We supply finished floor-care robots to a large appliance group that reopens our prices every year. Its next range needs a robot vacuum and mop that finds its way by laser scanner, with a charging dock.

1. Volume: 500,000 sets a year.
2. Cost: 80 euros a set at the factory gate, with dock and mains adapter. The customer expects 3% off each year, so keep the number of different parts low.
3. Size: the body must turn on the spot within a 390 mm circle, soft bristles excepted, and pass under furniture 105 mm off the floor.
4. Mass: at most 4 kg without the dock.
5. Travel: at least 0.25 m/s on hard floor, and over door thresholds 20 mm high.
6. Cleaning: at least 1,900 Pa of sealed suction.
7. Energy: 2 hours on one charge at low suction, and a rated power of 33 W.
8. Capacity: at least 250 ml of dust and 170 ml of water. The owner lifts both out from above and empties them without tools.
9. Mopping: the cloth must be wetted evenly across its width, and must not drip while the robot is parked.
10. Safety: the robot must stop at stairs and notice anything that its front half touches, head-on or from the side. The laser must be Class 1.
11. Care: the main brush and the mop cloth come off without tools. The battery can be changed with a screwdriver.
12. Dock: at most 110 mm high, standing against a wall and fed from a European socket. The robot must find it and connect by itself.

**Design reasoning**

## What the brief asks of the machine

I design for 3.6 kg, or 35 N. The hardest moment is the threshold: both wheels must lift the robot over a 20 mm edge. The tightest budget is energy, and the tightest dimension is height, because scanner, blower and air duct compete for it.

## A round body around a central bay

A round body with its wheels on the centre line turns inside its own outline. I set it at 350 mm across, 352 mm over the bumper's lip.

| Choice | Taken | Alternative | Why the alternative loses |
|---|---|---|---|
| Scanner | Behind the bay, above the blower | Above the bay | Its lowest board is at 54 mm. Using the whole 105 mm height lifts it to 65 mm, but the box reaches 72.5 mm |
| Dust and water | One box under a lid | Two containers | A second housing, latch and sensor, against the cost aim |
| Wheels | 68 mm | 80 mm | Its fender needs a ceiling at 82.3 mm. A body raised to the height limit gives 81 mm |
| Battery | Four cells | Three cells | Too little power over two hours, see below |

The box has a tank on one side, a dust room in the middle and a dry pump chamber in a rear corner. The tank is about 62 mm wide with a 3,200 mm² side section, so it holds about 190 ml after corners and scoop. The dust room holds an estimated 286 ml beside the filter.

Scanner, blower and mop make the rear heavy. Moving the axle back would spoil turning on the spot, so 14 steel plates, 407 g together, lie 106.5 mm ahead of the axle. They add 4.0 N × 106.5 / 134 = 3.2 N to the caster.

## Getting over 20 mm

The bumper's front edge clears the floor by 20.4 mm. A 37° ramp on the chassis nose then meets the threshold, followed by the caster's sloping cone and a 32° ramp on the brush guard.

With about 16 N on each wheel, the lever at the edge is √(34² − 14²) = 31 mm, so each needs 0.5 N·m. A full tank puts about 1.4 N more on the wheel at its side, which then needs 0.54. A limit of 0.5 N·m would leave that wheel 7% short, so each drive is to give 0.6 N·m. The controller's limit of 0.71 A falls short of that: with a tenth more for friction in each of four stages the motor must give 0.6 / 56.9 × 1.1⁴ = 15.4 mN·m, and a 12 V motor rated at 5,600 rpm gives under 0.71 × 12 / 586 = 14.5. The limit, and the warming below, must be reset from the motor's curve before release. At 0.71 A and the full battery's 16.8 V it is at most 12 W a motor. Even if all of it went into the winding, an estimated 5 g that take 2 J/K, the 3 s after which the controller gives up a climb would warm it by 12 × 3 / 2 = 18 K. The edge touches the tyre 66° round from its lowest point, where friction alone can't hold. Two staggered rows of 2 mm deep tread blocks must hook the edge, as a run-up brings only 0.15 J of the 32 × 0.02 = 0.64 J for the lift. If they slip, they have to become deeper or softer. A 50 mm wheel would meet the edge at 78°.

Each wheel hangs on a 54.6 mm arm that is also its gear case. It swings 30°, a drop of 54.6 × sin 30° = 27.3 mm, pulled down by a spring.

## Drives from a few shared parts

| Axis | Needed, N·m | Peak, N·m | Reduction | Motor speed in use / rated, rpm |
|---|---|---|---|---|
| Wheel, 80 rpm | 0.1 | 0.6 | 56.9 | 4,550 / 5,600 |
| Roller, 1,200 rpm | 0.05 | 0.2 | 8 | 9,600 / 11,000 |
| Side brush, 160 rpm | 0.04 | 0.2 | 30.8 | 4,930 / 5,600 |
| Scanner, 300 rpm | 0.003 | 0.01 | 7.5, belt | 2,260 / 2,500 |

The price decides here: wheels and side brush share a motor frame and a pinion, and one compound gear serves in five places.

The wheels' last stage is coarser. At 0.6 N·m its teeth carry 0.6 / 0.01125 = 53 N. With module 0.75, 5.6 mm of width and a form factor near 0.3, that is 42 MPa. A 12-on-32 stage of module 0.6, even 4.2 mm wide, would carry 63 N and see about 83 MPa, too much for acetal. The stage before the last is of that kind, 2.6 mm wide, but takes only a third of the torque and a tenth more for friction: 0.22 / 0.0096 = 23 N, or 49 MPa. Both stay below acetal's yield of some 65 MPa, and see this load only during a climb.

Wheel axles run in two sintered bushes. The roller's driven end and the scanner have ball bearings.

## Dirt, air and water

The roller floats in a hinged frame, 5 mm up and 1.5 mm down, so that it follows carpet. A bellows joins the frame to the box. Air passes the filter, a duct under the blower and vents in the rear wall.

The bought blower has a 52 mm impeller. At 20,000 rpm its rim runs at 54 m/s, and 1.2 × 54² × 0.6 gives 2,100 Pa.

A gravity feed would drip when parked. A peristaltic pump pinches its hose shut at rest. It feeds the middle of a row of four nozzles, and the inner two are finer, 1.2 against 1.5 mm, to even out the flow. The row spans only 116 mm of a cloth 324 mm wide, so the mop plate needs channels that lead water outward. The model doesn't have them yet.

## Two hours from four cells

Wheels, roller and side brush take 1.7 + 6.3 + 0.7 = 8.7 W at their shafts, or some 14.5 W from the battery at 60% efficiency. Four cells hold 14.8 V × 3.2 Ah = 47.4 Wh, a mean of 23.7 W over two hours. That leaves 9 W for electronics and gentle suction; three cells would leave 3 W.

At full suction the blower's 20 W brings the drives to 34.5 W. The controller must hold the blower back to stay within 33 W. By the fan laws 1,900 Pa takes 20 × (1,900 / 2,100)^1.5 = 17.2 W, which leaves the electronics only 1.3 W. The roller must therefore slow down at full suction; by how much has to be worked out.

## Materials and processes at 500,000 a year

| Pieces | Material | Process | What it asks of the shape |
|---|---|---|---|
| Chassis, ducts, frames, box | ABS | Injection moulding | Draft, even walls, hooks formed through windows |
| Outer shells, lid, bumper | PC-ABS | Injection moulding | One resin, so that the whites match |
| Battery door | Flame-retardant ABS | Injection moulding | Flat plate |
| Wheel gear cases, most gears | Acetal | Injection moulding | Gates clear of the teeth |
| Pinions, idler, wheel hubs | PA6 | Injection moulding | As above |
| Tyres, side brush arms | TPU | Moulded over their hubs | Hub must fit the second mould |
| Sensor windows, dock shell | Infrared-passing PC | Injection moulding | Windows drawn along their line of sight |
| Inlet duct, filler plug | Silicone | Rubber moulding | Must strip off the core |
| Gaskets, mounts, pads | EPDM, foam | Moulded or die cut | Flat where possible |
| Axles, caster stem | C10C steel | Cold heading | Round steps |
| Bushes | Sintered bronze | Pressing, sintering | Plain rings |
| Ballast | S235 steel | Stamping | One blank, used 14 times |
| Charging strips | Phosphor bronze | Stamping, nickel plating | Tabs folded over |

Bought units include the motors, Class 1 range finder, blower, pump, battery, sensors, bearings and mains adapter.

## Touch, stairs and the way home

The bumper slides 4 mm back. Slanted guide slots also let it give 2.5 mm sideways, and two switches report the knock. Four downward sensors watch the front edge. Before release the rear must get downward sensors too, with openings for them in the mop plate and cloth, or the robot can back down a staircase onto someone. Their places among the mop's hooks and tapes, and the path and pins for their leads to the main board, have to be worked out. The model doesn't have these sensors or openings yet.

The dock carries two charging bars, 40 and 64 mm above the floor, with three infrared beams over them. Because the bars are stacked, both still touch when the robot arrives a little off centre.

## Leads, assembly and service

Leads run over the wheel housings and round the front to one main board. Those of the wheel arms and brush frame have slack for the movement. The battery's plug comes out with the pack.

Wheel arms, side gearbox, brush frame, scanner and box are built aside. The caster enters the chassis from below, ducts, blower and ballast from above, then the drives and board. The top shell is plugged in while held above, then closed. The scanner follows through the deck, then its cover, the lid and the bumper. Battery, roller and mop go in from below.

The roller comes out behind a snapped guard, and the mop plate by pinching two arms. The scanner can be reached without opening the shells.

## Check against the brief

| Need | Verdict |
|---|---|
| 500,000 a year | Not shown: the processes suit it, but cavities, cycle and assembly times have to be worked out |
| 80 euros, 3% off a year | Not costed; shared gears and motors, one box and ABS inside serve it. Both need quotes for parts, tools and assembly |
| 390 mm circle, 105 mm high | Met: 377 mm over the side brush's soft arms, and 94.5 mm |
| 4 kg | Met: 3.6 kg |
| 0.25 m/s | Met: 80 rpm on 68 mm gives 0.285 m/s |
| 20 mm threshold | To be tested: 0.6 N·m suffices against 0.54 with a full tank, but needs a higher current limit, and the grip is unproven |
| 1,900 Pa | To be tested; the blower is rated at 2,100 Pa, but gives less when held back |
| 2 hours, 33 W | To be tested; the controller must limit the drives |
| 250 ml dust, 170 ml water, no tools | Met: about 286 and 190 ml |
| Even wetting, no drip | Wetting not met as drawn, for want of channels to the sides; drip to be tested |
| Stairs, touch | Not met in reverse: nothing looks down behind, so reversing relies on the map; stairs ahead and touch to be tested |
| Class 1 laser | Met by the bought unit |
| Brush, cloth, battery | Met; the battery door has four screws |
| Dock | Height met: 100 mm; wall and socket met: the lead enters at the side, and the adapter has a CEE 7/16 plug; homing to be tested |

I accept these weak spots:

- With the lid open and the mop off, an estimated 0.8 N remains on the caster. With the mop on, the open robot leans on its cloth.
- The side brush needs a screwdriver.
- Only the shorted motors brake the wheels.
- There is no separate stop button; either key stops the drives.

design.py (build123d, millimetres) builds the pieces and their assembly, and ends with product, the parts list, where each made piece names the folder of its shop programs. Its other words: bodies: what moves as one, the first standing still; joins: how the copies of a body hold; joints: a tree, each at 0 in the pose drawn; stops: copies that meet at the end of a range; couples: gears, screws, belts and cables; followers: pushed along until they touch; rolls: how it runs on the floor; springs: their two ends; cables: drawn only; order: each copy with the way it comes from, and how far; show: about six seconds of the product at work; along: threaded on before the wire is fixed; beside: lies by the product; bends: pressed aside as the other moves; limbs: a latch, tab or flap that bends as part of its piece; yearly: how many are made in a year; spec: the ratings, loads, sizes and flows of such a product; drives: what moves each axis. Part 1 of 5:

FILE: design.py
"""Laser-navigated robot vacuum and mop, parked backwards on its charging dock. The front is -y."""

import math
from functools import cache

from build123d import *


DRAFT, DEEP = 1, 0.6  # degrees: usual, and on deep walls
LEAD_IN = 0.3

# Body
BODY_R, HEIGHT = 175, 94.5
RIM_Z, LID_Z, DECK_Z, SKIRT_Z, BELLY_Z, EDGE_Z = 79, 78, 73, 17, 10, 17.3
WALL, CHASSIS_WALL = 2.5, 3.4
CEILING, FLOOR, EDGE_TOP = DECK_Z - WALL, BELLY_Z + CHASSIS_WALL, EDGE_Z + 3
BELLY_R, EDGE_R, LABEL_DEPTH = 138, 159, 0.3
DECK_R, LEDGE_R, LEDGE_Z = 153.5, 165, 69.7
SKIRT_Y, SKIRT_DRAFT = 9.5, 0.7  # where the rear skirt begins, and the lean of its inside
FRONT_R, FRONT_TOP, WALL_CENTRE = 166.8, 67, (0, 1.5)  # chassis wall behind the bumper
NOSE_Y, NOSE_RAMP = -160, 37  # the chassis meets a threshold with this ramp
WELLS = [(158, 38), (-158, 38), (107, 105), (-107, 105), (0, 150), (60, -139), (-60, -139)]
WELL_TOP, TUB_R, TUB_TOP, BULKHEAD_TOP = 60, 164.6, 58, 42.5
VENT_X, VENT_Z, VENT_H = (62, 132), (32, 38, 44, 50, 56), 2.4
RECEIVER_R, RECEIVER_ANGLE = 171, 23.5  # two receivers look back at the dock through the top vents
CHARGE_Z, CHARGE_X, CHARGE_H, CHARGE_R, CHARGE_T = (40, 64), 40, 4, 174.9, 0.4

# Bumper
BUMPER_END, BUMPER_TRAVEL, BUMPER_SWAY, LIP_R, BUMPER_ROOM = 4, 4, 2.5, 176.2, (171.7, 171)
STRIP_Z, BUMPER_Z, STRIP_R = 20.4, 23.4, 170  # the strip passes over a 20 mm threshold
STRIP_HOOKS, STRIP_HOOK_Z = [(24.5, 39), (70.5, 85.5)], 15.4  # they reach under the chassis at the front and the flanks
STRIP_SCREW_R, STRIP_SCREW_ANGLES = 172.5, (21, 42, 68, 88)
STRIP_STOP_R = 169.2  # under each switch the strip stops on the floor's edge, before the switch's lever lies flat
GUIDE_AT, GUIDE_D, GUIDE_FLANK = (159.5, -20), 3, 42  # pegs that guide and stop the bumper
WINDOW, WINDOW_Z, WINDOW_BACK = (34, 11), 50, 169.1
SIDE_WINDOW, SIDE_WINDOW_Y, SIDE_WINDOW_BACK = (16, 8), -27, 166.5
NOTCH_W = 34
LEAF_Y, LEAF_Z, LEAF_T, LEAF_SCREWS = -165.2, 36, 0.3, [(5, -157.5), (-5, -157.5)]
BUMP_SWITCH_R, BUMP_SWITCH_ANGLE, BUMP_SWITCH_Z = 161.8, 31, 23.5
SWITCH_PITCH, SWITCH_HOLE, SWITCH_W, SWITCH_PEG = 6.5, 2, 5.8, 1.9  # the subminiature pattern of the Omron D2F
CLIFF_R, CLIFF_ANGLES, CLIFF_NOSE, CLIFF_H = 158.5, (15, 58), (18, 6), 13

# Lid, turret and deck
LID_R, LID_UNDER, SEAM_Y, SEAM_GAP = 162.3, 75.5, 103, 0.3
TURRET_Y, TURRET_R, NOTCH_R = 103, 38.6, 45
SLOT_TOP, TURRET_WINDOWS = 87.5, [(-51, 51), (63, 174), (186, 297)]
HINGE_X, HINGE_Y, HINGE_Z, HINGE_W, HINGE_KEY, LID_OPEN = 87, 116, 72, 12, 31, 100
LID_STOP_Y, LID_STOP_Z = 89.5, 68  # bar under each hinge slot
TURRET_SCREWS = [(56, 123), (-56, 123), (40, 136), (-40, 136)]  # under the rear cover
REAR_HOOKS, HOOK_W, HOOK_Z = [(68, 138), (103.5, 114)], 6, 65  # the rear cover snaps under collars of the deck
BUTTON_Y, BUTTON, BUTTON_DISC, BUTTON_PIVOT_Z, BUTTON_ROCK, BUTTON_PUSH, KEY_Y = -122, (38, 20), 40, 69, 4, 0.6, 9
KEY_BOARD_Z, KEY_SCREWS = 65.85, [(30, -122), (-30, -122)]
TOOL_Y, TOOL_RECESS, TOOL_Z = -83.5, (91, 26), 66

# Bay
BAY_X, BAY_FRONT, BAY_REAR, BAY_Z, BAY_WALL, BAY_CORNER = 98, -44, 50, 18, 2.2, 10
BAY_LEAN, SLOPE = 3, 21  # the rear wall leans back; on the front slope y + z = SLOPE
HOLE_Y, NOZZLE_X, DRAIN_X = 36, (-58, -18.5, 18.5, 58), (-79, 79)
BAY_SCREWS = [(-46, HOLE_Y), (0, HOLE_Y), (46, HOLE_Y)]
GRILLE_X, GRILLE_TOP, GRILLE_CELLS, GRILLE_PITCH, GRILLE_Z = 66, 66, (10, 3), (12.7, 12), 46.5
FEED_X, FEED_Z, FEED_PITCH = 81, 36, 5  # contacts that feed the pump
PORT_Y, PORT = -22, (62, 13)
RECESS_X, RECESS_Y, RECESS_Z, BARB_X = 14, -55, 63.5, (7, 12.5)  # for the latch of the box
FOAM, FOAM_SQUEEZED, SILL_TOP = 1.5, 1, 24  # gasket behind the grille
SHELL_GATE = (0, 18)

# Gears; their teeth and pins get a plastic-safe grease before each case is closed
MODULE, PINION_T, COMPOUND_T, SIDE_GEAR_T, IDLER_T, ROLLER_GEAR_T = 0.6, 12, 32, 52, 30, 36
FINAL_MODULE, FINAL_T, WHEEL_GEAR_T, FINAL_SHIFT, FINAL_W = 0.75, 10, 30, 0.4, 5.6  # the wheels' last stage
SHIFT, BACKLASH = 0.3, 0.1
GEAR_W, PINION_W, OUTPUT_W, GEAR_STEP, GEAR_Z, CASE_WALL, MOTOR_SEAT, PIN_FLOOR = 2.6, 4.2, 3.8, 3, 2, 1.6, 1.4, 0.7
STAGE, PINION_TOP = MODULE * (PINION_T + COMPOUND_T) / 2, GEAR_Z + GEAR_W + 0.2

# Drive wheels
TYRE_D, TYRE_W, TREADS, RIM_D, TRACK = 68, 18, 18, 57, 236
AXLE_Z = TYRE_D / 2
ARM = 3 * STAGE + FINAL_MODULE * (FINAL_T + WHEEL_GEAR_T) / 2
ARM_X, ARM_DEPTH, ARM_DROP = 128.5, 15.2, 30
CAP_SCREWS, CAP_EAR = [(18.4, 12.4), (18.4, -12.4)], 2
ARM_SCREWS = [*CAP_SCREWS, (45.3, 12.1), (45.3, -12.1)]
LUG, LUG_LEAN, LUG_W, ANCHOR_Y = 30, 15, 6, 32  # spring lug and its anchor
SPRING_X, ANCHOR_Z = ARM_X + ARM_DEPTH - 1.5, AXLE_Z + LUG
HOUSING = [(101, -75), (130, -75), (134, -70.5), (147.5, -70.5), (151.3, -62), (151.3, 39), (101, 39)]
HOUSING_WALL, HOUSING_TOP, HOUSING_SCREWS = 1.8, 53.7, [(124, -81), (108, 45), (141, 45)]
LIFT_SWITCH_Y, FENCE_X = -39, 137.3
LEAD_SLOT = (103.6, 109.6), (-76, -72)  # the motor's leads swing in it with the arm

# Roller and its floating frame
ROLLER_Y, ROLLER_R, ROLLER_X, CORE_R = -46, 19, 80, 10
CHAMBER, CHAMBER_WALL, CHAMBER_X, FRAME_Z = 21, 1.8, (-84.7, 89), 7
FLOAT_X, FLOAT_Y, FLOAT_Z, FLOAT = 34, -88, 43, (-2, 7)  # its weight bends bristles and lip on the floor, and it can sink 1.5 further
GUARD_MOUTH, GUARD_FRONT, GUARD_RAMP = 16.5, 26, 32
PIVOT_CAP_Z = FLOAT_Z + 1.75
BRUSH_TRAIN, BRUSH_TRAIN_ANGLE, LATCH_X = 40.8, 123, 45  # from the roller to its motor
BRUSH_DEPTH, BRUSH_SCREWS = 9.2, [(25, 9.8), (10.5, -13.4), (-9.4, 0)]
GEARBOX_X, HEX = CHAMBER_X[0] - CHAMBER_WALL, 7

# Side brush
SIDE_AT, SIDE_R, SIDE_ANGLE = (-106, -99.5), 80, 39
SIDE_Z, SIDE_TOP, SIDE_SCREWS = 20.8, 33, [(-78.5, -122.5), (-90, -81), (-114, -80.5)]

# Caster
CASTER_Y, CASTER_R, CASTER_TRAIL, CASTER_ROOF, CASTER_TOP, CASTER_PIN = -140, 9, 6, 28, 37, (2.5, 20)
JAW_T, JAW_ROOT, JAW_TIP = 1.8, 16, 5.6  # the jaws that keep the roller's pin in

# Battery, main board, blower and scanner
PACK, PACK_Y, POCKET_TOP, BATTERY_PAD = (135, 37, 19.5), -97.5, 33, (100, 10, 2)
NICHE_X, NICHE_Y, NICHE_TOP, PACK_PLUG, PACK_PLUG_X = (-29, 28), -88, 40, (30, 12, 8), -2
DOOR_SCREWS = [(46, -121.5), (-46, -121.5), (73.5, -84), (-73.5, -84)]
BOARD_Z, BOARD_T, BOARD_SCREWS = 42, 1.6, [(65, -102), (-65, -102), (44, -146), (-44, -146)]
BLOWER_Y, BLOWER_Z, BLOWER_SCREWS, OUTLET_Y = 102, 26.5, [(40, 93), (-38, 100), (36, 134)], (120, 138.5)
BLOWER_TURN = -9  # takes the exhaust behind the lid's hinge
MOUNT_SQUEEZED, BLOWER_EAR = 1.25, 2  # each ear lies between two rubber rings
BLOWER_POST = BLOWER_Z + BLOWER_EAR + MOUNT_SQUEEZED
DUCT_TOP, DUCT_SCREWS = 25, [(43, 79.6), (-43, 79.6)]
SCANNER_Z, SCANNER_SCREWS, SCANNER_MOTOR_X, SCANNER_PLUG_X = 59, [(30, 70), (-30, 70), (28, 139), (-28, 139)], 54, -43.5
BELT_Z, BELT_CORD, ROTOR_R, PULLEY_R = 66.4, 1.5, 32, 3.6
SPEAKER_AT, SPEAKER_Z, SPEAKER_EAR = (78, 126), 26, 17
BALLAST, BALLASTS, BALLAST_AT, BALLAST_Z = (44, 30, 3), 14, (96.5, -106.5), 20.5
BALLAST_TOP, BALLAST_PLACE, BALLAST_PAD = BALLAST_Z + BALLASTS * BALLAST[2], Pos(*BALLAST_AT) * Rot(0, 0, 45), (36, 22, 3)

# Sockets of the boards: x, y, angle, JST series and ways. No two that carry different supplies take the same plug
SOCKETS = {
    "battery": (52.5, -103, 0, "VH", 3), "charge": (38.5, -101.5, 0, "XH", 3), "bay": (27.5, -101, 0, "ZH", 4), "speaker": (19.5, -101, 0, "ZH", 2),
    "scanner": (9, -101.5, 0, "PH", 5), "keys": (-17, -101, 0, "ZH", 5), "blower": (-42, -101.5, 0, "PH", 4), "roller": (-53.5, -101.5, 0, "XH", 2),
    "side brush": (-56, -126.5, 0, "PH", 2), "left wheel": (65.5, -119, 90, "PH", 7), "right wheel": (-65.5, -119, 90, "PH", 7),
    "left rim": (30, -146.5, 0, "PH", 6), "right rim": (-30, -146.5, 0, "PH", 6), "bumper": (0, -146.5, 0, "PH", 6),
    "mop": (15, -147, 0, "ZH", 3), "rear": (-15, -147, 0, "ZH", 6),
}
KEY_SOCKET, DOCK_SOCKETS = (-24, -135, 0, "ZH", 5), {"supply": (12, 10, 0, "PH", 2), "bars": (-12, 10, 0, "PH", 2)}
# Pitch, length beyond the outer pins, width and mated height; they are rated 1, 2, 3 and 10 A
JST = {"ZH": (1.5, 3, 3.5, 6.4), "PH": (2, 3.9, 4.5, 8), "XH": (2.5, 4.9, 5.75, 9.8), "VH": (3.96, 3.9, 8.5, 16.5)}

# Box and mop
BOX_Z, BOX_TOP, BOX_WALL, TANK_X, PUMP_X, PUMP_Y = 21.2, 70.5, 1.8, -32, 67, 10  # 0.2 l of water and 0.3 l of dust
DIVIDER, DUST_Y, DUST_SEAL, FILTER_TOP, GRIP_DEPTH = 3.4, 0, 3, 66.4, 11
PUMP_AT, PUMP_PORTS, TANK_OUTLET, FILLER_AT = (81, 24), [(73, 19), (73, 29)], (-60, 19), (-66, 14)
NOZZLE_BORES = 1.5, 1.2, 1.2, 1.5  # the inner two are finer, so that all four give alike
MOP_R, MOP_Z, MOP_HOOKS = 166, 4.5, [(133, 66, 18.5), (-133, 66, 18.5), (0, 128, 22.3)]
MOP_RECESS, MOP_BARB, MOP_MAGNET = [(19, 118), (28, 168)], 30, (-86, 70)
CLOTH_T = 5  # its pile is pressed on the floor

# Dock
DOCK_Y, DOCK, DOCK_H, DOCK_BASE, DOCK_POST_X = 218, (154, 62), 100, 7, 50
BAR, BAR_SEAT_X, BAR_SEAT_Y = (116, 15), 44, -30.7  # each bar is welded on two ledges of its window
BEAMS = [(-8, -9, -20), (0, -9, 0), (8, -9, 20)]  # the infrared lamps: x, y and angle
DOCK_BOARD_Z, DOCK_BOARD_X, JACK_Z = 86, 24, 18

# Moulded holes. The 2 mm pins are only a light press: gear pins are shut in at both ends, and contacts bear on their collars
PIN_SEAT, BUSH_SEAT, GEAR_BORE = 1.98, 7.9, 2.15

# Holes for thread-forming screws: pilot, pilot in PC-ABS, and clearance
PILOT, PC_PILOT, CLEAR = {2: 1.6, 2.2: 1.7, 2.9: 2.3}, {2.2: 1.9, 2.9: 2.5}, {2.2: 2.5, 2.9: 3.3}


# ---------------------------------------------------------------- sketches and features


def polar(r, angle, at=(0, 0)):
    return at[0] + r * math.cos(math.radians(angle)), at[1] + r * math.sin(math.radians(angle))


def tan(angle):
    return math.tan(math.radians(angle))


def signed(values):
    return [side * v for v in values for side in (1, -1)]


def about(middle, width):
    return middle - width / 2, middle + width / 2


def rect(xs, ys, r=0):
    size = abs(xs[1] - xs[0]), abs(ys[1] - ys[0])
    with BuildSketch() as sketch, Locations((sum(xs) / 2, sum(ys) / 2)):
        RectangleRounded(*size, r) if r else Rectangle(*size)
    return sketch.sketch


def discs(d, *places):
    with BuildSketch() as sketch, Locations(*(places or [(0, 0)])):
        Circle(d / 2)
    return sketch.sketch


def oblong(length, width, at=(0, 0), angle=0):
    with BuildSketch() as sketch, Locations(at):
        SlotOverall(length, width, rotation=angle)
    return sketch.sketch


def hexagon(across):
    with BuildSketch() as sketch:
        RegularPolygon(across / 2, 6, major_radius=False)
    return sketch.sketch


def outline(*points):
    """A polygon; a third number rounds that corner."""
    with BuildSketch() as sketch:
        Polygon(*[p[:2] for p in points], align=None)
        for x, y, r in (p for p in points if len(p) == 3):
            fillet(sketch.vertices().sort_by_distance((x, y, 0))[0], r)
    return sketch.sketch


def sector(r0, r1, a0, a1, at=(0, 0)):
    """Part of a ring; its angles count from the front."""
    ends = [[polar(r, a - 90, at) for a in (a0, (a0 + a1) / 2, a1)] for r in (r0, r1)]
    with BuildSketch() as sketch:
        with BuildLine():
            for arc in ends:
                ThreePointArc(*arc)
            Line(ends[0][0], ends[1][0])
            Line(ends[0][2], ends[1][2])
        make_face()
    return sketch.sketch


def wrapped(*circles, grow=0):
    """The outline of a band laid round circles (x, y, r), taken anticlockwise."""
    pairs = list(zip(circles, circles[1:] + circles[:1]))
    ways = [math.degrees(math.atan2(b[1] - a[1], b[0] - a[0]) - math.acos((a[2] - b[2]) / math.dist(a[:2], b[:2]))) for a, b in pairs]
    with BuildSketch() as sketch:
        with BuildLine():
            for (a, b), way, onward in zip(pairs, ways, ways[1:] + ways[:1]):
                Line(polar(a[2] + grow, way, a), polar(b[2] + grow, way, b))
                ThreePointArc(*[polar(b[2] + grow, way + (onward - way) % 360 * k / 2, b) for k in range(3)])
        make_face()
    return sketch.sketch


def joined(*sketches, less=(), within=None):
    with BuildSketch() as sketch:
        add(sketches)
        if less:
            add(less, mode=Mode.SUBTRACT)
        if within:
            add(within, mode=Mode.INTERSECT)
    return sketch.sketch


def mirrored(sketch):
    """The sketch and its mirror image about the centre line."""
    return [sketch, sketch.mirror(Plane.YZ)]


def at_rim(r, angle, z=0):
    """A place r from the centre, angle from the front, with its -y pointing outward."""
    return Rot(0, 0, angle) * Pos(0, -r, z)


ACROSS = Plane.YZ  # sketch x, y = y, z; extruded along x
AHEAD = Plane.XZ  # sketch x, y = x, z; extruded toward the front


def drafted(sketches, z0, z1, draft=DRAFT, on=Plane.XY):
    """Solids that have the sketches' size at z0 and narrow toward z1."""
    solids, way = [], Vector(0, 0, math.copysign(1, z1 - z0))
    for sketch in sketches if isinstance(sketches, list) else [sketches]:
        for face in sketch.faces():
            solid = Solid.extrude(face.moved(Pos(0, 0, z0)), (0, 0, z1 - z0))
            if draft:
                walls = [f for f in solid.faces() if abs(f.normal_at().Z) < 0.5]
                solid = solid.draft(walls, Plane((0, 0, z0), z_dir=way), draft)
            solids.append(solid.moved(on.location))
    return solids


def pad(sketches, z0, z1, draft=DRAFT, on=Plane.XY):
    add(drafted(sketches, z0, z1, draft, on))


def pocket(sketches, z0, z1, draft=DRAFT, on=Plane.XY):
    add(drafted(sketches, z0, z1, draft, on), mode=Mode.SUBTRACT)


def trim(sketches, z0, z1, draft=DRAFT, on=Plane.XY):
    add(drafted(sketches, z0, z1, draft, on), mode=Mode.INTERSECT)


def holes(d, places, z0, z1, on=Plane.XY):
    pocket(discs(d, *places), z0, z1, 0, on)


def turned(*profile, at=(0, 0)):
    """A solid of revolution about z from its (radius, height) profile."""
    face = outline(*profile).face().moved(Rot(90, 0, 0))
    return Solid.revolve(face, 360, Axis.Z).moved(Rot(0, 0, 90)).moved(Pos(*at))


def lead_ins(d, places, mouth, inward, size=LEAD_IN):
    """Chamfers on the mouths of holes; inward is 1 if they run toward +z, else -1."""
    end = mouth + inward * (size + 0.1)
    add([turned((0, mouth), (d / 2 + size, mouth), (d / 2 - 0.1, end), (0, end), at=at) for at in places], mode=Mode.SUBTRACT)


def bores(d, places, mouth, end):
    """Holes with a lead-in."""
    holes(d, places, mouth, end)
    lead_ins(d, places, mouth, math.copysign(1, end - mouth))


def flared(plan, *sections):
    """A solid through a plan's outlines; each section is (grown by, z)."""
    return Solid.make_loft([plan(grow).face().outer_wire().moved(Pos(0, 0, z)) for grow, z in sections], ruled=True)


def weld_ridges(sketches, z, way=1, on=Plane.XY):
    """Energy directors along strips 0.7 wide; the other piece has grooves that their melt fills."""
    return drafted(sketches, z, z + way * 0.4, 30, on)


def bosses(screw, places, root, tip, depth=8, d=None, pilot=PILOT):
    """Screw bosses from root to tip, with their pilot holes."""
    pad(discs(d or 2 * screw + 0.2, *places), tip, root, -DEEP)
    pocket(discs(pilot[screw], *places), tip, tip + math.copysign(depth, root - tip), DEEP)


def wells(screw, places, mouth, seat, bore, wall=1.6):
    """Hollow posts, open at mouth, with a floor at seat that the screw passes through."""
    end = seat + math.copysign(wall, seat - mouth)
    pad(discs(bore + 2 * wall, *places), end, mouth, -DEEP)
    pocket(discs(bore, *places), seat, mouth, -DEEP)
    holes(CLEAR[screw], places, seat, end)


def bent(t, moves):
    """Section of a strip that is symmetric about x = 0, where its underside passes the origin.

    Each move is a straight length or (angle, inside radius); a positive angle turns up."""
    at, heading, sides = (0, t / 2), 0, ([], [])
    for move in moves:
        angle, radius = move if isinstance(move, tuple) else (0, 0)
        hand = math.copysign(90, angle)
        centre = polar(radius + t / 2, heading + hand, at)
        steps = [(polar(radius + t / 2, heading - hand + angle * k / 2, centre) if angle else polar(move * k / 2, heading, at), heading + angle * k / 2)
                 for k in range(3)]
        for side, turn in zip(sides, (90, -90)):
            side.append((angle, [polar(t / 2, way + turn, point) for point, way in steps]))
        at, heading = steps[-1]
    with BuildSketch() as sketch:
        with BuildLine():
            for angle, points in sides[0] + sides[1]:
                ThreePointArc(*points) if angle else Line(points[0], points[2])
            Line(sides[0][0][1][0], sides[1][0][1][0])
            Line(sides[0][-1][1][2], sides[1][-1][1][2])
        make_face()
        mirror(about=Plane.YZ)
    return sketch.sketch


def teeth(count, shift, module=MODULE):
    """An involute gear of 20 degrees with a tooth on its +x axis."""
    pitch = module * count / 2
    base, tip, root = pitch * math.cos(math.radians(20)), pitch + module * (1 + shift), pitch - module * (1.25 - shift)
    involute = lambda r: math.sqrt((r / base) ** 2 - 1) - math.acos(base / r)
    thick = module * (math.pi / 2 + 2 * shift * tan(20)) - BACKLASH / 2
    half = lambda r: math.degrees(thick / pitch / 2 + involute(pitch) - involute(max(r, base)))
    radii = (root, (max(root, base) + tip) / 2, tip)
    with BuildSketch() as sketch:
        with BuildLine():
            for k in range(count):
                a, b = 360 * k / count, 360 * (k + 1) / count
                for side in (-1, 1):
                    ThreePointArc(*[polar(r, a + side * half(r)) for r in radii])
                Line(polar(tip, a - half(tip)), polar(tip, a + half(tip)))
                Line(polar(root, a + half(root)), polar(root, b - half(root)))
        make_face()
    return sketch.sketch


# ---------------------------------------------------------------- shells and covers

REAR_WALL = Plane((0, BAY_REAR - (DECK_Z - BAY_Z) * tan(BAY_LEAN), BAY_Z), (1, 0, 0), (0, -1, tan(BAY_LEAN)))  # z points into the bay
PORT_FACE = Plane((0, PORT_Y, SLOPE - PORT_Y), (-1, 0, 0), (0, 1, 1))  # z points into the bay, y up the slope


def bay(side=0, rear=0, slope=0, bottom=BAY_Z, top=DECK_Z):
    """The room of the bay, set in by so much at its sides, rear wall and slope."""
    rear_at = lambda z: BAY_REAR - rear - (DECK_Z - z) * tan(BAY_LEAN)
    front_at = lambda z: BAY_FRONT + side + (DECK_Z - z) * tan(DEEP)
    with BuildPart() as room:
        pad(rect(about(0, 2 * (BAY_X - side - (DECK_Z - top) * tan(DEEP))), (-60, 60)), top, bottom, DEEP)
        trim(outline((front_at(top), top), (rear_at(top), top), (rear_at(bottom), bottom), (front_at(bottom), bottom)), -110, 110, 0, ACROSS)
        fillet([e for e in room.edges() if abs(e.tangent_at().Z) > 0.9], BAY_CORNER - side)
        pocket(rect((-110, 110), (-60, 60)), slope, -60, 0, PORT_FACE)
    return room.part


def turret_plate(grow=0):
    return outline(*[(s * (x + grow), y) for s in (1, -1) for x, y in [(33, 57 - grow), (70, 96), (70, 118), (50, 138 + grow / 2), (12, 150 + grow)][::s]])


def skirt_room(top=73.6):
    """The room inside the rear skirt."""
    return drafted(discs(2 * (BODY_R - 2.4)), SKIRT_Z, top, SKIRT_DRAFT)[0]


def hinge_slots():
    """Slots for the lid's arms, with grooves for their pins; the stop bar floors the front end of each."""
    with BuildPart() as slots:
        pad([rect(about(x, HINGE_W + 2), (84, 131)) for x in signed([HINGE_X])], DECK_Z, CEILING, 3)
        pad([rect(about(x, HINGE_W + 1.4), (LID_STOP_Y, 130.7)) for x in signed([HINGE_X])], CEILING, LID_STOP_Z - 0.4, 3)
        pad([rect(about(x, 22.6), about(HINGE_Y, 3.2)) for x in signed([HINGE_X])], DECK_Z, HINGE_Z - 1.5, 0)
    return slots.part.solids()


def scanner_cups():
    """They hang under the deck, and carry the scanner's ears."""
    return drafted(discs(11.6, *SCANNER_SCREWS), SCANNER_Z - 2, CEILING, -3)


def scanner_opening():
    with BuildPart() as opening:
        pad(joined(discs(72.8, (0, TURRET_Y)), *mirrored(wrapped((0, TURRET_Y, 20.4), (SCANNER_MOTOR_X, TURRET_Y, 13.4))),
                   *[wrapped((0, TURRET_Y, 6.4), (x, y, 3.7)) for x, y in SCANNER_SCREWS]), SCANNER_Z, DECK_Z, -3)
    return opening.part


def latch_window():
    return drafted(rect((BARB_X[0] - 1, BARB_X[1] + 0.6), (RECESS_Y - 3.4, RECESS_Y + 3)), RECESS_Z - 2.5, BOX_TOP + 1.1, 3)[0]


def port_hole(grow=0):
    """The dirt port, seen from above."""
    return rect(about(0, PORT[0] + 2 * grow), about(PORT_Y, PORT[1] * 0.7 + 2 * grow), 2)


DECK_RIBS = ([(-102, 62, 104.8), (-118, 42, 92), (-92, 62, 117), (72, 76, 132)],
             [(42, -140, -110), (62, -132, -92), (78, -126, -92), (104, -102, 100), (76, 51, 100)])


def make_top_shell():
    under_ledge = LEDGE_Z - WALL
    with BuildPart() as shell:
        # rear half: raised rim and skirt
        add(turned((0, DECK_Z), (163.5, DECK_Z), (168.8, RIM_Z, 1.5), (170.8, RIM_Z, 1.5), (174.2, 74.5, 2), (BODY_R, SKIRT_Z), (0, SKIRT_Z)))
        trim(rect((-190, 190), (SKIRT_Y - 0.6, 190)), SKIRT_Z, RIM_Z + 1, DEEP)
        add(skirt_room(under_ledge), mode=Mode.SUBTRACT)
        # front half: the deck steps down to a ledge for the bumper
        add(turned((0, DECK_Z), (DECK_R, DECK_Z, 1), (DECK_R + 0.5, LEDGE_Z), (LEDGE_R, LEDGE_Z), (LEDGE_R + 0.1, under_ledge), (0, under_ledge)))
        pocket(discs(2 * (DECK_R - 2.1)), under_ledge, CEILING, 3)
        hollow = turned((0, under_ledge), (171.9, under_ledge), (171.8, 73.6), (169.6, 76.2), (164.6, CEILING), (0, CEILING))
        add(hollow & drafted(rect((-190, 190), (SKIRT_Y + 2.2, 190)), under_ledge, RIM_Z)[0], mode=Mode.SUBTRACT)
        # bay, with its latch recess, dirt port, windows and floor holes
        add(bay(-BAY_WALL, -BAY_WALL, -BAY_WALL, BAY_Z - BAY_WALL, CEILING))
        pad(rect(about(0, 2 * RECESS_X + 4.4), (RECESS_Y - 2, BAY_FRONT + 5), 3), CEILING, RECESS_Z - 2)
        pad(discs(10, *[(x, HOLE_Y) for x in NOZZLE_X + DRAIN_X]), BAY_Z - BAY_WALL, FLOOR)
        add(bay(), mode=Mode.SUBTRACT)
        pocket(rect(about(0, 2 * RECESS_X), (RECESS_Y, BAY_FRONT + 5), 0.6), DECK_Z, RECESS_Z)
        add(latch_window(), mode=Mode.SUBTRACT)
        pocket(port_hole(1.2), 56, 30)
        rear = REAR_WALL.origin.Y
        pocket(rect(about(0, 2 * GRILLE_X + 1.4), (rear - 0.6, 58)), FLOOR, GRILLE_TOP, DEEP)
        pocket(rect(about(FEED_X, 15), (rear - 0.6, 58)), FLOOR, FEED_Z + 6, DEEP)
        pocket(discs(7, *[(x, HOLE_Y) for x in NOZZLE_X + DRAIN_X]), BAY_Z, FLOOR)
        lead_ins(7, [(x, HOLE_Y) for x in NOZZLE_X + DRAIN_X], BAY_Z, -1, 1)
        bosses(2.2, BAY_SCREWS, BAY_Z - BAY_WALL, FLOOR, BAY_Z - FLOOR, pilot=PC_PILOT)
        pad(discs(4, SHELL_GATE), BAY_Z - BAY_WALL, FLOOR)
        # ribs under the deck, and fingers that keep the cliff sensors down
        keeper = rect((-9.5, -4.5), about(-1, 2.4))
        pad([half for angle in CLIFF_ANGLES for half in mirrored(keeper.moved(at_rim(CLIFF_R, angle)))], under_ledge, EDGE_TOP + CLIFF_H + 0.2, DEEP)
        pad(joined(*walls(1.6, *DECK_RIBS)), CEILING, CEILING - 6, DEEP)
        # recess for the cleaning tool, and the button's seat
        finger = rect((-11.5, 11.5), (TOOL_Y, -65.5), 2)
        pad([oblong(TOOL_RECESS[0] + 4, TOOL_RECESS[1] + 4, (0, TOOL_Y)), rect((-13.5, 13.5), (TOOL_Y, -63.5), 4)], CEILING, TOOL_Z - 2)
        pocket(joined(oblong(*TOOL_RECESS, (0, TOOL_Y)), finger), DECK_Z, TOOL_Z)
        pad(discs(3, *[(x, TOOL_Y + y) for x in signed([17]) for y in signed([TOOL_RECESS[1] / 2])]), TOOL_Z, DECK_Z - 0.5)
        holes(BUTTON_DISC, [(0, BUTTON_Y)], DECK_Z, CEILING)
        pad([rect(about(x, 4), about(BUTTON_Y + y, 1.4)) for x in signed([23]) for y in signed([2.3])], CEILING, KEY_BOARD_Z + BOARD_T + 0.2)
        bosses(2.2, KEY_SCREWS, CEILING, KEY_BOARD_Z + BOARD_T, 4.9, pilot=PC_PILOT)
        # seat of the turret cover, and the opening through which the scanner goes in from above
        pad(turret_plate(2), CEILING, CEILING - 1.2)
        pocket(turret_plate(0.4), DECK_Z, DECK_Z - 1.5)
        add(scanner_cups())
        pad(discs(4.6, *SCANNER_SCREWS), SCANNER_Z - 2, SCANNER_Z - 5.5)
        pad(discs(4.8, *TURRET_SCREWS), CEILING - 1.2, DECK_Z - 7.5)
        add(scanner_opening(), mode=Mode.SUBTRACT)
        pocket(discs(PC_PILOT[2.2], *SCANNER_SCREWS), SCANNER_Z, SCANNER_Z - 5.5, DEEP)
        pocket(discs(PC_PILOT[2.2], *TURRET_SCREWS), DECK_Z - 1.5, DECK_Z - 7.5, DEEP)
        bosses(2.9, WELLS, CEILING, WELL_TOP, 10, pilot=PC_PILOT)
        # hinge slots with their stop bars, and collars for the rear cover's hooks
        pad([rect(about(x, 27), about(HINGE_Y, 7)) for x in signed([HINGE_X])], CEILING, CEILING - 1.8)
        pad([rect(about(x, 22), (72, LID_STOP_Y + 1)) for x in signed([HINGE_X])], CEILING, LID_STOP_Z)
        add(hinge_slots(), mode=Mode.SUBTRACT)
        pad([half for x, y in REAR_HOOKS for half in mirrored(rect((x - 3.8, x + 2.6), about(y, HOOK_W + 3.6)))], CEILING, HOOK_Z)
        pocket([half for x, y in REAR_HOOKS for half in mirrored(rect((x - 2, x + 0.8), about(y, HOOK_W + 0.2)))], HOOK_Z, DECK_Z, -DRAFT)
        # rib that stops the brush frame
        stop = FLOAT_Z + (BAY_FRONT - 2 - FLOAT_Y) * tan(FLOAT[1]) + (ROLLER_R + CHAMBER + CHAMBER_WALL - FLOAT_Z) / math.cos(math.radians(FLOAT[1]))
        pad(rect((58, 60), (-50.5, BAY_FRONT - 2)), CEILING, stop, DEEP)
        pad(rect((58.2, 59.8), (BAY_FRONT - 3, BAY_FRONT - 1)), CEILING, stop + 1, DEEP)
        # ribs that seat the dock receivers
        high = 75.5
        rib = [rect(about(x, 1.8), (-1.6, (high - VENT_Z[-1]) * tan(SKIRT_DRAFT))).moved(at_rim(RECEIVER_R, 180 - RECEIVER_ANGLE)) for x in signed([3.2])]
        pad(mirrored(joined(*rib)), high, VENT_Z[-1] - 4, SKIRT_DRAFT)
        # vents, and the seats and slits of the charging strips
        seats = Compound(drafted([oblong(2 * CHARGE_X + 8, CHARGE_H + 3, (0, z)) for z in CHARGE_Z], -160, -180, 0, AHEAD))
        add((seats & drafted(discs(2 * CHARGE_R), SKIRT_Z, DECK_Z, 0)[0]) - skirt_room())
        vents = [oblong(VENT_X[1] - VENT_X[0], VENT_H, (x, z)) for x in signed([sum(VENT_X) / 2]) for z in VENT_Z]
        slits = [rect(about(x, 1.6), about(z, CHARGE_H + 0.2)) for x in signed([CHARGE_X - 0.6]) for z in CHARGE_Z]
        add(Compound(drafted(vents + slits, -180, -100, 0, AHEAD)) - skirt_room(), mode=Mode.SUBTRACT)
    return shell.part


def make_lid():
    with BuildPart() as lid:
        add(turned((0, LID_Z), (LID_R - 0.8, LID_Z), (LID_R, LID_Z - 0.8), (LID_R - 2.3, 74), (156, 74), (155.9, LID_UNDER), (0, LID_UNDER)))
        pad(oblong(BUTTON[0] + 3.6, BUTTON[1] + 3.6, (0, BUTTON_Y), 90), LID_UNDER, DECK_Z + 0.4)
        pad([rect(about(x, HINGE_W - 1), about(HINGE_Y - HINGE_KEY, 1.4)) for x in signed([HINGE_X])], LID_UNDER, LID_UNDER - 0.8)
        seam = SEAM_Y - SEAM_GAP
        trim(outline((-170, 70), (seam - 1.5, 70), (seam, LID_Z - 0.8), (seam, LID_Z), (-170, LID_Z)), -170, 170, 0, ACROSS)
        holes(2 * NOTCH_R, [(0, TURRET_Y)], LID_Z, 70)
        pocket(oblong(BUTTON[0] + 1, BUTTON[1] + 1, (0, BUTTON_Y), 90), LID_Z, DECK_Z)
    return lid.part


def make_lid_liner():
    def plan(inset):
        return joined(discs(2 * (155.5 - inset)), within=rect((-170, 170), (-170, SEAM_Y - 2 - inset)),
                      less=[discs(2 * (NOTCH_R + 1 + inset), (0, TURRET_Y)),
                            *[rect(about(x, HINGE_W + 0.4 + 2 * inset), (79.5 - inset, 120)) for x in signed([HINGE_X])]])

    with BuildPart() as liner:
        pad(plan(0), DECK_Z, LID_UNDER, 0)
        ribs = [rect(about(x, 1), (-170, 170)) for x in signed([30, 70, 110])] + [rect((-170, 170), about(y, 1)) for y in (-85, -40, 0, 40)]
        collar = oblong(BUTTON[0] + 6.4, BUTTON[1] + 6.4, (0, BUTTON_Y), 90)
        pocket(joined(plan(1.2), less=[*ribs, collar]), LID_UNDER, DECK_Z + 1.6, 0)
        pocket(oblong(BUTTON[0] + 4, BUTTON[1] + 4, (0, BUTTON_Y), 90), LID_UNDER, DECK_Z, 0)
    return liner.part


def make_hinge_arm():
    """About the hinge pin: x to the rear, y up. Open, its toe meets the stop bar of the top shell."""
    inner, outer, flange, top, toe = 18.5, 25.5, 1.8, LID_UNDER - HINGE_Z, LID_STOP_Z - HINGE_Z
    leg = outline((0, 2.2), (-20, toe), (-30, toe), (-29.5, toe - 3), (-22, toe - 7), (0, -2.9)).rotate(Axis.Z, LID_OPEN)
    hollow = outline((-6, -1.5), (-20, toe - flange), (-24, toe - flange), (-24, -8), (-21.8, -9), (-6, -3.2)).rotate(Axis.Z, LID_OPEN)
    curve = joined(sector(inner, outer, 255, LID_OPEN + 292), within=rect((-40, 40), (-40, top)))
    foot = outline((-36, top), (-36, top - 2.3), (-31.8, top - 2.3), (-31, 0), (-25, -1.2), (-20, top - 2.3), (-16, top - 2.3), (-16, top))
    shape = joined(curve, leg, discs(6.4), foot, less=[rect(about(-HINGE_KEY, 1.5), (top - 0.8, top))])
    with BuildPart() as arm:
        for side in (1, -1):
            pad(shape, 0, side * HINGE_W / 2, DEEP)
        for side in (1, -1):
            pocket(sector(inner + flange, outer - flange, 272, LID_OPEN + 280), side * HINGE_W / 2, side * 1.1)
            pocket(hollow, side * HINGE_W / 2, side * 1.1)
            pocket(discs(2.92), 0, side * HINGE_W / 2, -DEEP)
    return arm.part


def make_rear_cover():
    """It keeps the hinge pins in their grooves, and is prised off to reach the turret's screws."""
    under = LID_Z - 2.2

    def plan(inset):
        return joined(discs(2 * (LID_R - inset)), within=rect((-170, 170), (SEAM_Y + SEAM_GAP + inset, 170)), less=[discs(2 * (NOTCH_R + inset), (0, TURRET_Y))])

    hook = [(-0.9, under), (0.7, under), (0.7, HOOK_Z + 0.02), (1.5, HOOK_Z - 0.44), (1.5, HOOK_Z - 0.8), (0.3, HOOK_Z - 2.6), (-0.6, HOOK_Z - 2.6)]
    ways = [half for x, y in REAR_HOOKS for half in mirrored(rect((x, 170), about(y, HOOK_W + 1)))]
    with BuildPart() as cover:
        pad(plan(0), under, LID_Z, 0)
        chamfer(max(cover.faces().sort_by(Axis.Z)[-1].edges(), key=lambda e: e.length), 0.8)
        pad(joined(plan(1.2), less=[plan(2.7), *ways]), under, DECK_Z, 0)
        pad([rect(about(x + dx, 1.6), about(HINGE_Y, 8)) for x in signed([HINGE_X]) for dx in signed([8.6])], under, HINGE_Z + 1.75)
        for x, y in REAR_HOOKS:
            sides = drafted(mirrored(outline(*[(x + dx, z) for dx, z in hook])), -y - HOOK_W, -y + HOOK_W, 0, AHEAD)
            add(Compound(sides) & drafted(rect((-170, 170), about(y, HOOK_W)), under, HOOK_Z - 3, DEEP)[0])
    return cover.part


def turret_body():
    return turned((0, HEIGHT), (TURRET_R - 0.3, HEIGHT, 2), (TURRET_R, SLOT_TOP), (TURRET_R + 1, LID_Z - 0.2), (NOTCH_R - 0.7, LID_Z - 0.5, 0.8),
                  (NOTCH_R - 0.6, DECK_Z - 1.5), (0, DECK_Z - 1.5), at=(0, TURRET_Y))


def make_turret_cover():
    seat = DECK_Z - 1.5
    with BuildPart() as cover:
        add(turret_body())
        pad(turret_plate(), seat, DECK_Z, 0)
        add(turned((0, HEIGHT - 2), (36.4, HEIGHT - 2, 1), (36.6, SLOT_TOP), (37.8, 75.9), (42.4, 75.7), (42.5, seat), (0, seat), at=(0, TURRET_Y)), mode=Mode.SUBTRACT)
        pocket([sector(30, TURRET_R + 1.4, *angles, (0, TURRET_Y)) for angles in TURRET_WINDOWS], 75, SLOT_TOP)
        holes(CLEAR[2.2], TURRET_SCREWS, seat, DECK_Z)
    return cover.part


def bumper_end():
    return Plane((0, BUMPER_END + 0.3, SKIRT_Z), (1, 0, 0), (0, 1, tan(DEEP)))


def strip_screws():
    return [polar(STRIP_SCREW_R, a - 90) for a in signed(STRIP_SCREW_ANGLES)]


def bumper_room():
    return turned((0, BUMPER_Z), (BUMPER_ROOM[0], BUMPER_Z), (BUMPER_ROOM[1], 73.5), (0, 73.5))


def make_bumper():
    flange = LEDGE_Z + 0.3
    with BuildPart() as bumper:
        add(turned((LIP_R, BUMPER_Z), (LIP_R - 0.1, 27.5, 1), (174.4, 28.7), (173.8, 74.5, 2), (170.8, RIM_Z, 1.5), (168.8, RIM_Z, 1.5), (164, 72.5),
                   (158.5, 72.5), (158.5, flange), (165.1, flange), (169.6, 76.2), (BUMPER_ROOM[1], 73.5), (BUMPER_ROOM[0], BUMPER_Z)))
        # ribs for the screws of the strip
        ribs = Compound(drafted(discs(4.6, *strip_screws()), BUMPER_Z, 77, -DEEP))
        add(ribs & turned((0, BUMPER_Z), (173, BUMPER_Z), (172.4, 74), (169.8, 77), (0, 77)))
        pocket(discs(PC_PILOT[2.2], *strip_screws()), BUMPER_Z, BUMPER_Z + 6, DEEP)
        split(bisect_by=bumper_end(), keep=Keep.BOTTOM)
        # finger notch under the lid's edge
        notch = turned((157, 71.7), (164.6, 71.7), (168.2, 77.6), (168.2, 80), (157, 80))
        add(notch & drafted(rect(about(0, NOTCH_W), (-180, -150)), 80, 70)[0], mode=Mode.SUBTRACT)
        # sensor windows
        pocket(oblong(WINDOW[0] + 4.4, WINDOW[1] + 4.4, (0, WINDOW_Z)), 175, 172.8, 45, AHEAD)
        pocket(oblong(*WINDOW, (0, WINDOW_Z)), 175, 168, 0, AHEAD)
        pocket(oblong(*SIDE_WINDOW, (SIDE_WINDOW_Y, WINDOW_Z)), -176, -166, 0, ACROSS)
    return bumper.part


def strip_room():
    return drafted(discs(2 * STRIP_R), SKIRT_Z, BUMPER_Z, -DRAFT)[0]


def make_bumper_strip():
    pegs = [(x, GUIDE_AT[1]) for x in signed([GUIDE_AT[0]])]
    hook = turned((163, STRIP_HOOK_Z), (STRIP_R + 1, STRIP_HOOK_Z), (STRIP_R + 3, STRIP_Z), (STRIP_R, STRIP_Z), (STRIP_R, SKIRT_Z), (163, SKIRT_Z))
    with BuildPart() as strip:
        add(turned((STRIP_R, STRIP_Z), (LIP_R - 1, STRIP_Z), (LIP_R, BUMPER_Z - 1.2), (LIP_R, BUMPER_Z), (STRIP_R, BUMPER_Z)))
        trim(rect((-180, 180), (-180, BUMPER_END)), BUMPER_Z, STRIP_Z, 0)
        add([hook & room for angles in STRIP_HOOKS for room in drafted(mirrored(sector(150, 180, *angles)), STRIP_Z, STRIP_HOOK_Z)])
        add(strip_room(), mode=Mode.SUBTRACT)
        pad(mirrored(sector(STRIP_STOP_R, STRIP_R + 0.5, *about(BUMP_SWITCH_ANGLE, 10))), SKIRT_Z, STRIP_Z)
        pad(mirrored(oblong(11, 6, (GUIDE_AT[0] + 2.5, GUIDE_AT[1]))), SKIRT_Z, STRIP_HOOK_Z, 0)
        pad(discs(GUIDE_D, *pegs), SKIRT_Z, EDGE_TOP)
        pocket([oblong(8.5, 4.5, (0, 2), 90).moved(at_rim(STRIP_SCREW_R, a)) for a in signed(STRIP_SCREW_ANGLES)], STRIP_Z, STRIP_Z + 1.6, 0)
        holes(CLEAR[2.2], strip_screws(), STRIP_Z, BUMPER_Z)
    return strip.part


def make_front_window():
    with BuildPart() as window:
        pad(oblong(WINDOW[0] + 4, WINDOW[1] + 4, (0, WINDOW_Z)), WINDOW_BACK, 174, DRAFT, AHEAD)
        add(bumper_room(), mode=Mode.INTERSECT)
        pad(oblong(WINDOW[0] - 0.1, WINDOW[1] - 0.1, (0, WINDOW_Z)), WINDOW_BACK, 174, 0, AHEAD)
        trim(discs(2 * 173), 30, 60, 0)
    return window.part


def make_side_window():
    with BuildPart() as window:
        pad(oblong(SIDE_WINDOW[0] + 3, SIDE_WINDOW[1] + 3, (SIDE_WINDOW_Y, WINDOW_Z)), -SIDE_WINDOW_BACK, -173, DRAFT, ACROSS)
        add(bumper_room(), mode=Mode.INTERSECT)
        pad(oblong(SIDE_WINDOW[0] - 0.1, SIDE_WINDOW[1] - 0.1, (SIDE_WINDOW_Y, WINDOW_Z)), -SIDE_WINDOW_BACK, -175, 0, ACROSS)
        trim(discs(2 * 173), 30, 60, 0)
    return window.part


def make_button():
    """It floats on its two keys. Rocked, it presses one and stops on the board with that end; pushed down whole, it presses both and stops with its trunnions."""
    top, disc, board, stop_y = LID_Z - BUTTON_PIVOT_Z, 2.7, KEY_BOARD_Z + BOARD_T - BUTTON_PIVOT_Z, 14.2
    with BuildPart() as button:
        pad(discs(BUTTON_DISC - 0.8), 0, disc)
        pad(oblong(BUTTON[0] - 0.4, BUTTON[1] - 0.4, angle=90), disc, top - 0.2, 2)
        fillet(button.edges().group_by(Axis.Z)[-1], 0.8)
        pocket(discs(BUTTON_DISC - 4), 0, disc - 1.5)
        pocket(oblong(BUTTON[0] - 3.6, BUTTON[1] - 3.6, angle=90), disc - 1.5, top - 1.8, 2)
        pad(discs(2.8, (0, KEY_Y), (0, -KEY_Y)), top - 1.8, board + 5)
        pad(discs(2.8, (0, stop_y), (0, -stop_y)), top - 1.8, board + (stop_y + 1.3) * tan(BUTTON_ROCK), DEEP)
        for side in (1, -1):
            pad(joined(discs(2.8), within=rect((-2, 2), (board + BUTTON_PUSH, 2))), side * 18.2, side * 25, 0, ACROSS)
    return button.part


def tool_body():
    with BuildPart() as body:
        pad(outline((-28, -11.5, 1), (41, -11.5, 11), (43, 11.5, 9), (-28, 11.5, 1)), 0, 6.4)
        fillet(body.edges().group_by(Axis.Z)[-1], 0.8)
    return body.part


def make_cleaning_tool():
    with BuildPart() as tool:
        add(tool_body())
        pocket(outline((-30, -9.9), (39.5, -9.9, 9.4), (41.3, 9.9, 7.4), (-30, 9.9)), 0, 4.8)
        pad(rect((-22, -20.6), (-10.5, 10.5)), 4.8, 1.4)
        pocket(outline((33.6, 4, 0.8), (36.4, 4, 0.8), (42, -13), (35, -13)), 0, 6.4)  # the hook
        pocket(oblong(5.4, 2.8, (27, 6.5)), 4.8, 6.4, 0)
        pocket(oblong(52, 9, (2, -2)), 6.4, 6.1, 0)  # for the warning label
    return tool.part


def make_tool_blade():
    with BuildPart() as blade:
        pad(rect((-5, 5), (-3, 3), 0.5), 0, 0.4, 0)
        pocket(outline((-3, 0), (-1.9, 0.4), (-3, 0.4)), -6, 6, 0, ACROSS)
    return blade.part


def make_tool_bristles():
    with BuildPart() as tufts:
        pad(rect((-26, -22), (-9.5, 9.5)), 1.8, 4.8, 0)
        pad([outline((-26, y - 0.9), (-26, y + 0.9), (abs(y) * 0.4 - 43.5, y + 1.1), (abs(y) * 0.4 - 43.5, y - 1.1)) for y in (0, *signed([2.8, 5.6, 8.4]))], 2.2, 4.4, 0)
    return tufts.part


def make_grille():
    """In the frame of the bay's rear wall; its front is flush with the wall."""
    high, middle = GRILLE_TOP - BAY_Z, GRILLE_Z - BAY_Z
    cells = [rect(about((i - 4.5) * GRILLE_PITCH[0], GRILLE_PITCH[0] - 1.6), about(middle + (j - 1) * GRILLE_PITCH[1], GRILLE_PITCH[1] - 1.6))
             for i in range(GRILLE_CELLS[0]) for j in range(GRILLE_CELLS[1])]
    with BuildPart() as grille:
        pad(rect(about(0, 2 * GRILLE_X + 7), (0, high + 2.2), 1), -BAY_WALL - 1.5, -BAY_WALL, 0)
        pad(rect(about(0, 2 * GRILLE_X), (0, high - 0.2)), -BAY_WALL, 0)
        pocket(cells, 0, -BAY_WALL - 1.5)
    return grille.part


def make_grille_gasket():
    """A frame with a flared lip, which the box bends over."""
    mouth = lambda grow: rect(about(0, 2 * GRILLE_X + 2 * grow), about(GRILLE_Z - BAY_Z, 36 + 2 * grow), 1 + grow)
    with BuildPart() as gasket:
        add(flared(mouth, (2, 0), (5, 0.45), (5, 1.3)))
        add(flared(mouth, (2, 0.85), (5, 1.3)), mode=Mode.SUBTRACT)
        pocket(mouth(0), 0, 0.85, 0)
    return gasket.part


DUCT_GASKET = 69.5, 49, 4.4, 25.8  # half the width, height, rim and middle


def make_duct_gasket():
    half, high, rim, middle = DUCT_GASKET
    with BuildPart() as gasket:
        pad(joined(rect((-half, half), about(middle, high), 3), less=[rect((rim - half, half - rim), about(middle, high - 2 * rim), 1)]), 0, FOAM, 0)
    return gasket.part


FRAME_PORT, BELLOWS_Z = Pos(0, -8.5), -6
DUCT_GAP = (SLOPE - ROLLER_Y - ROLLER_R) / math.sqrt(2) - CHAMBER - CHAMBER_WALL


def duct_mouth(grow):
    return rect(about(0, PORT[0] - 2.4 + 2 * grow), about(0, PORT[1] - 3.6 + 2 * grow), 1.5 + grow)


def bellows(wall, top=0):
    return flared(duct_mouth, (wall, top), (wall, BELLOWS_Z + 3), (wall + 2.6, BELLOWS_Z), (wall, BELLOWS_Z - 3), (wall, -DUCT_GAP))


def make_inlet_duct():
    """In the frame of the dirt port: a flange with a thin lip that the box bends over, a bellows, and a foot whose spigot is pushed into the brush frame."""
    spigot = drafted(joined(port_hole(0.02), less=[port_hole(-0.7)]).moved(FRAME_PORT), 20, 50, 0)[0].moved(PORT_FACE.location.inverse())
    with BuildPart() as duct:
        pad(outline((-37, -11, 4), (37, -11, 4), (46, 11, 4), (-46, 11, 4)), 0, 0.6, 0)
        add([flared(duct_mouth, (3.9, 0.6), (5.3, 1.2), (5.3, 1.6)), bellows(0.8)])
        pad(duct_mouth(3.4), -DUCT_GAP, 0.8 - DUCT_GAP, 0)
        add([flared(duct_mouth, (2.4, 0.6), (4.6, 1.6)), bellows(0, 0.6)], mode=Mode.SUBTRACT)
        add(spigot & drafted(rect((-40, 40), (-20, 20)), -DUCT_GAP, -DUCT_GAP - 1.8, 0)[0])
    return duct.part


def make_contact_block():
    """In the frame of the bay's rear wall; it carries two spring pins."""
    pins = [(x, FEED_Z - BAY_Z) for x in signed([FEED_PITCH / 2])]
    with BuildPart() as block:
        pad(rect((-9.5, 9.5), (0, FEED_Z - BAY_Z + 8), 1), -BAY_WALL - 1.5, -BAY_WALL, 0)
        pad(rect((-7.1, 7.1), (0, FEED_Z - BAY_Z + 5.8)), -BAY_WALL, 0, 0)
        holes(PIN_SEAT, pins, 0, -5)
        holes(3.2, pins, 0, -0.8)
    return block.part

# ---------------------------------------------------------------- chassis


def underside(lift=0):
    """All that lies under the chassis floor."""
    return turned((0, -10), (230, -10), (230, EDGE_Z + lift), (EDGE_R, EDGE_Z + lift), (BELLY_R, BELLY_Z + lift), (0, BELLY_Z + lift))


def nose(lift=0):
    """All that lies under the ramp at the front."""
    side_view = outline((NOSE_Y, EDGE_Z + lift), (NOSE_Y - 8, EDGE_Z + lift + 8 * tan(NOSE_RAMP)), (NOSE_Y - 8, BELLY_Z), (NOSE_Y, BELLY_Z))
    return drafted(side_view, -60, 60, 0, ACROSS)[0]


def guide_slot():
    """The bumper's spring draws the peg into the point of this slot."""
    flank = BUMPER_SWAY * tan(GUIDE_FLANK)
    corners = [(0, 0), (BUMPER_SWAY, flank), (BUMPER_SWAY, BUMPER_TRAVEL - 0.2), (-BUMPER_SWAY, BUMPER_TRAVEL - 0.2), (-BUMPER_SWAY, flank)]
    return wrapped(*[(GUIDE_AT[0] + x, GUIDE_AT[1] + 0.1 + y, GUIDE_D / 2 + 0.1) for x, y in corners])


def housing_plan(inset=0):
    return outline(*HOUSING).face().outer_wire().offset_2d(-inset, Kind.INTERSECTION) if inset else outline(*HOUSING).face().outer_wire()


def door_plan(grow=0):
    plate = rect(about(0, PACK[0] + 7 + 2 * grow), about(PACK_Y, PACK[1] + 5 + 2 * grow), 5 + grow)
    return joined(plate, discs(7.4 + 2 * grow, *DOOR_SCREWS))


def niche(grow=0):
    """Room for the pack's plug in the roof of its pocket."""
    return rect((NICHE_X[0] - grow, NICHE_X[1] + grow), about(NICHE_Y, 12.8 + 2 * grow), 1 + grow)


def mop_recess(grow=0):
    (x0, y0), (x1, y1) = MOP_RECESS
    return outline((-x0 - grow, y0 - grow, 3 + grow), (x0 + grow, y0 - grow, 3 + grow), (x1 + grow, y1), (-x1 - grow, y1))


def along_recess(sketch):
    """On both side walls of the mop's recess: x into the wall, y along it from its front corner."""
    (x0, y0), (x1, y1) = MOP_RECESS
    return mirrored(sketch.moved(Pos(x0, y0) * Rot(0, 0, -math.degrees(math.atan2(x1 - x0, y1 - y0)))))


def mop_grooves(grow=0):
    x, y, _ = MOP_HOOKS[0]
    return mirrored(outline((x - 4 - grow, y - grow), (x + 4 + grow, y - grow), (x + 4 + grow, y + 30), (x - 8 - grow, y + 42), (x - 4 - grow, y + 16)))


def switch_seat(place):
    """Where a switch's screw and its locating peg stand."""
    return [tuple((place * Pos(x, 0)).position)[:2] for x in signed([-SWITCH_PITCH / 2])]


def bump_switch_seat():
    return [[(side * x, y) for side in (1, -1)] for x, y in switch_seat(at_rim(BUMP_SWITCH_R, BUMP_SWITCH_ANGLE))]


def float_screws():
    return [(x, FLOAT_Y + y) for x in signed([FLOAT_X + 4.9]) for y in signed([4])]


def side_dome(inset=0):
    return turned((0, BELLY_Z + inset), (12 - inset, BELLY_Z + inset), (17.6 - inset, EDGE_Z + inset), (0, EDGE_Z + inset), at=SIDE_AT)


def walls(thick, along_x, along_y):
    """Straight walls on both sides of the centre line: (y, from x, to x) and (x, from y, to y)."""
    return [rect((s * a, s * b), about(y, thick)) for s in (1, -1) for y, a, b in along_x] + [rect(about(s * x, thick), ys) for s in (1, -1) for x, *ys in along_y]


BULKHEADS = [(56, 94, 170), (79, 54, 120), (92, 54, 95), (105, 54, 170)], [(55.3, 79, 105), (75, 66, 105), (95.3, 56, 105), (120, 56, 105)]
FLOOR_RIBS = [(-133, 19, 53)], [(55.3, 105, 118), (108, 56, 101), (32, -145, -117)]
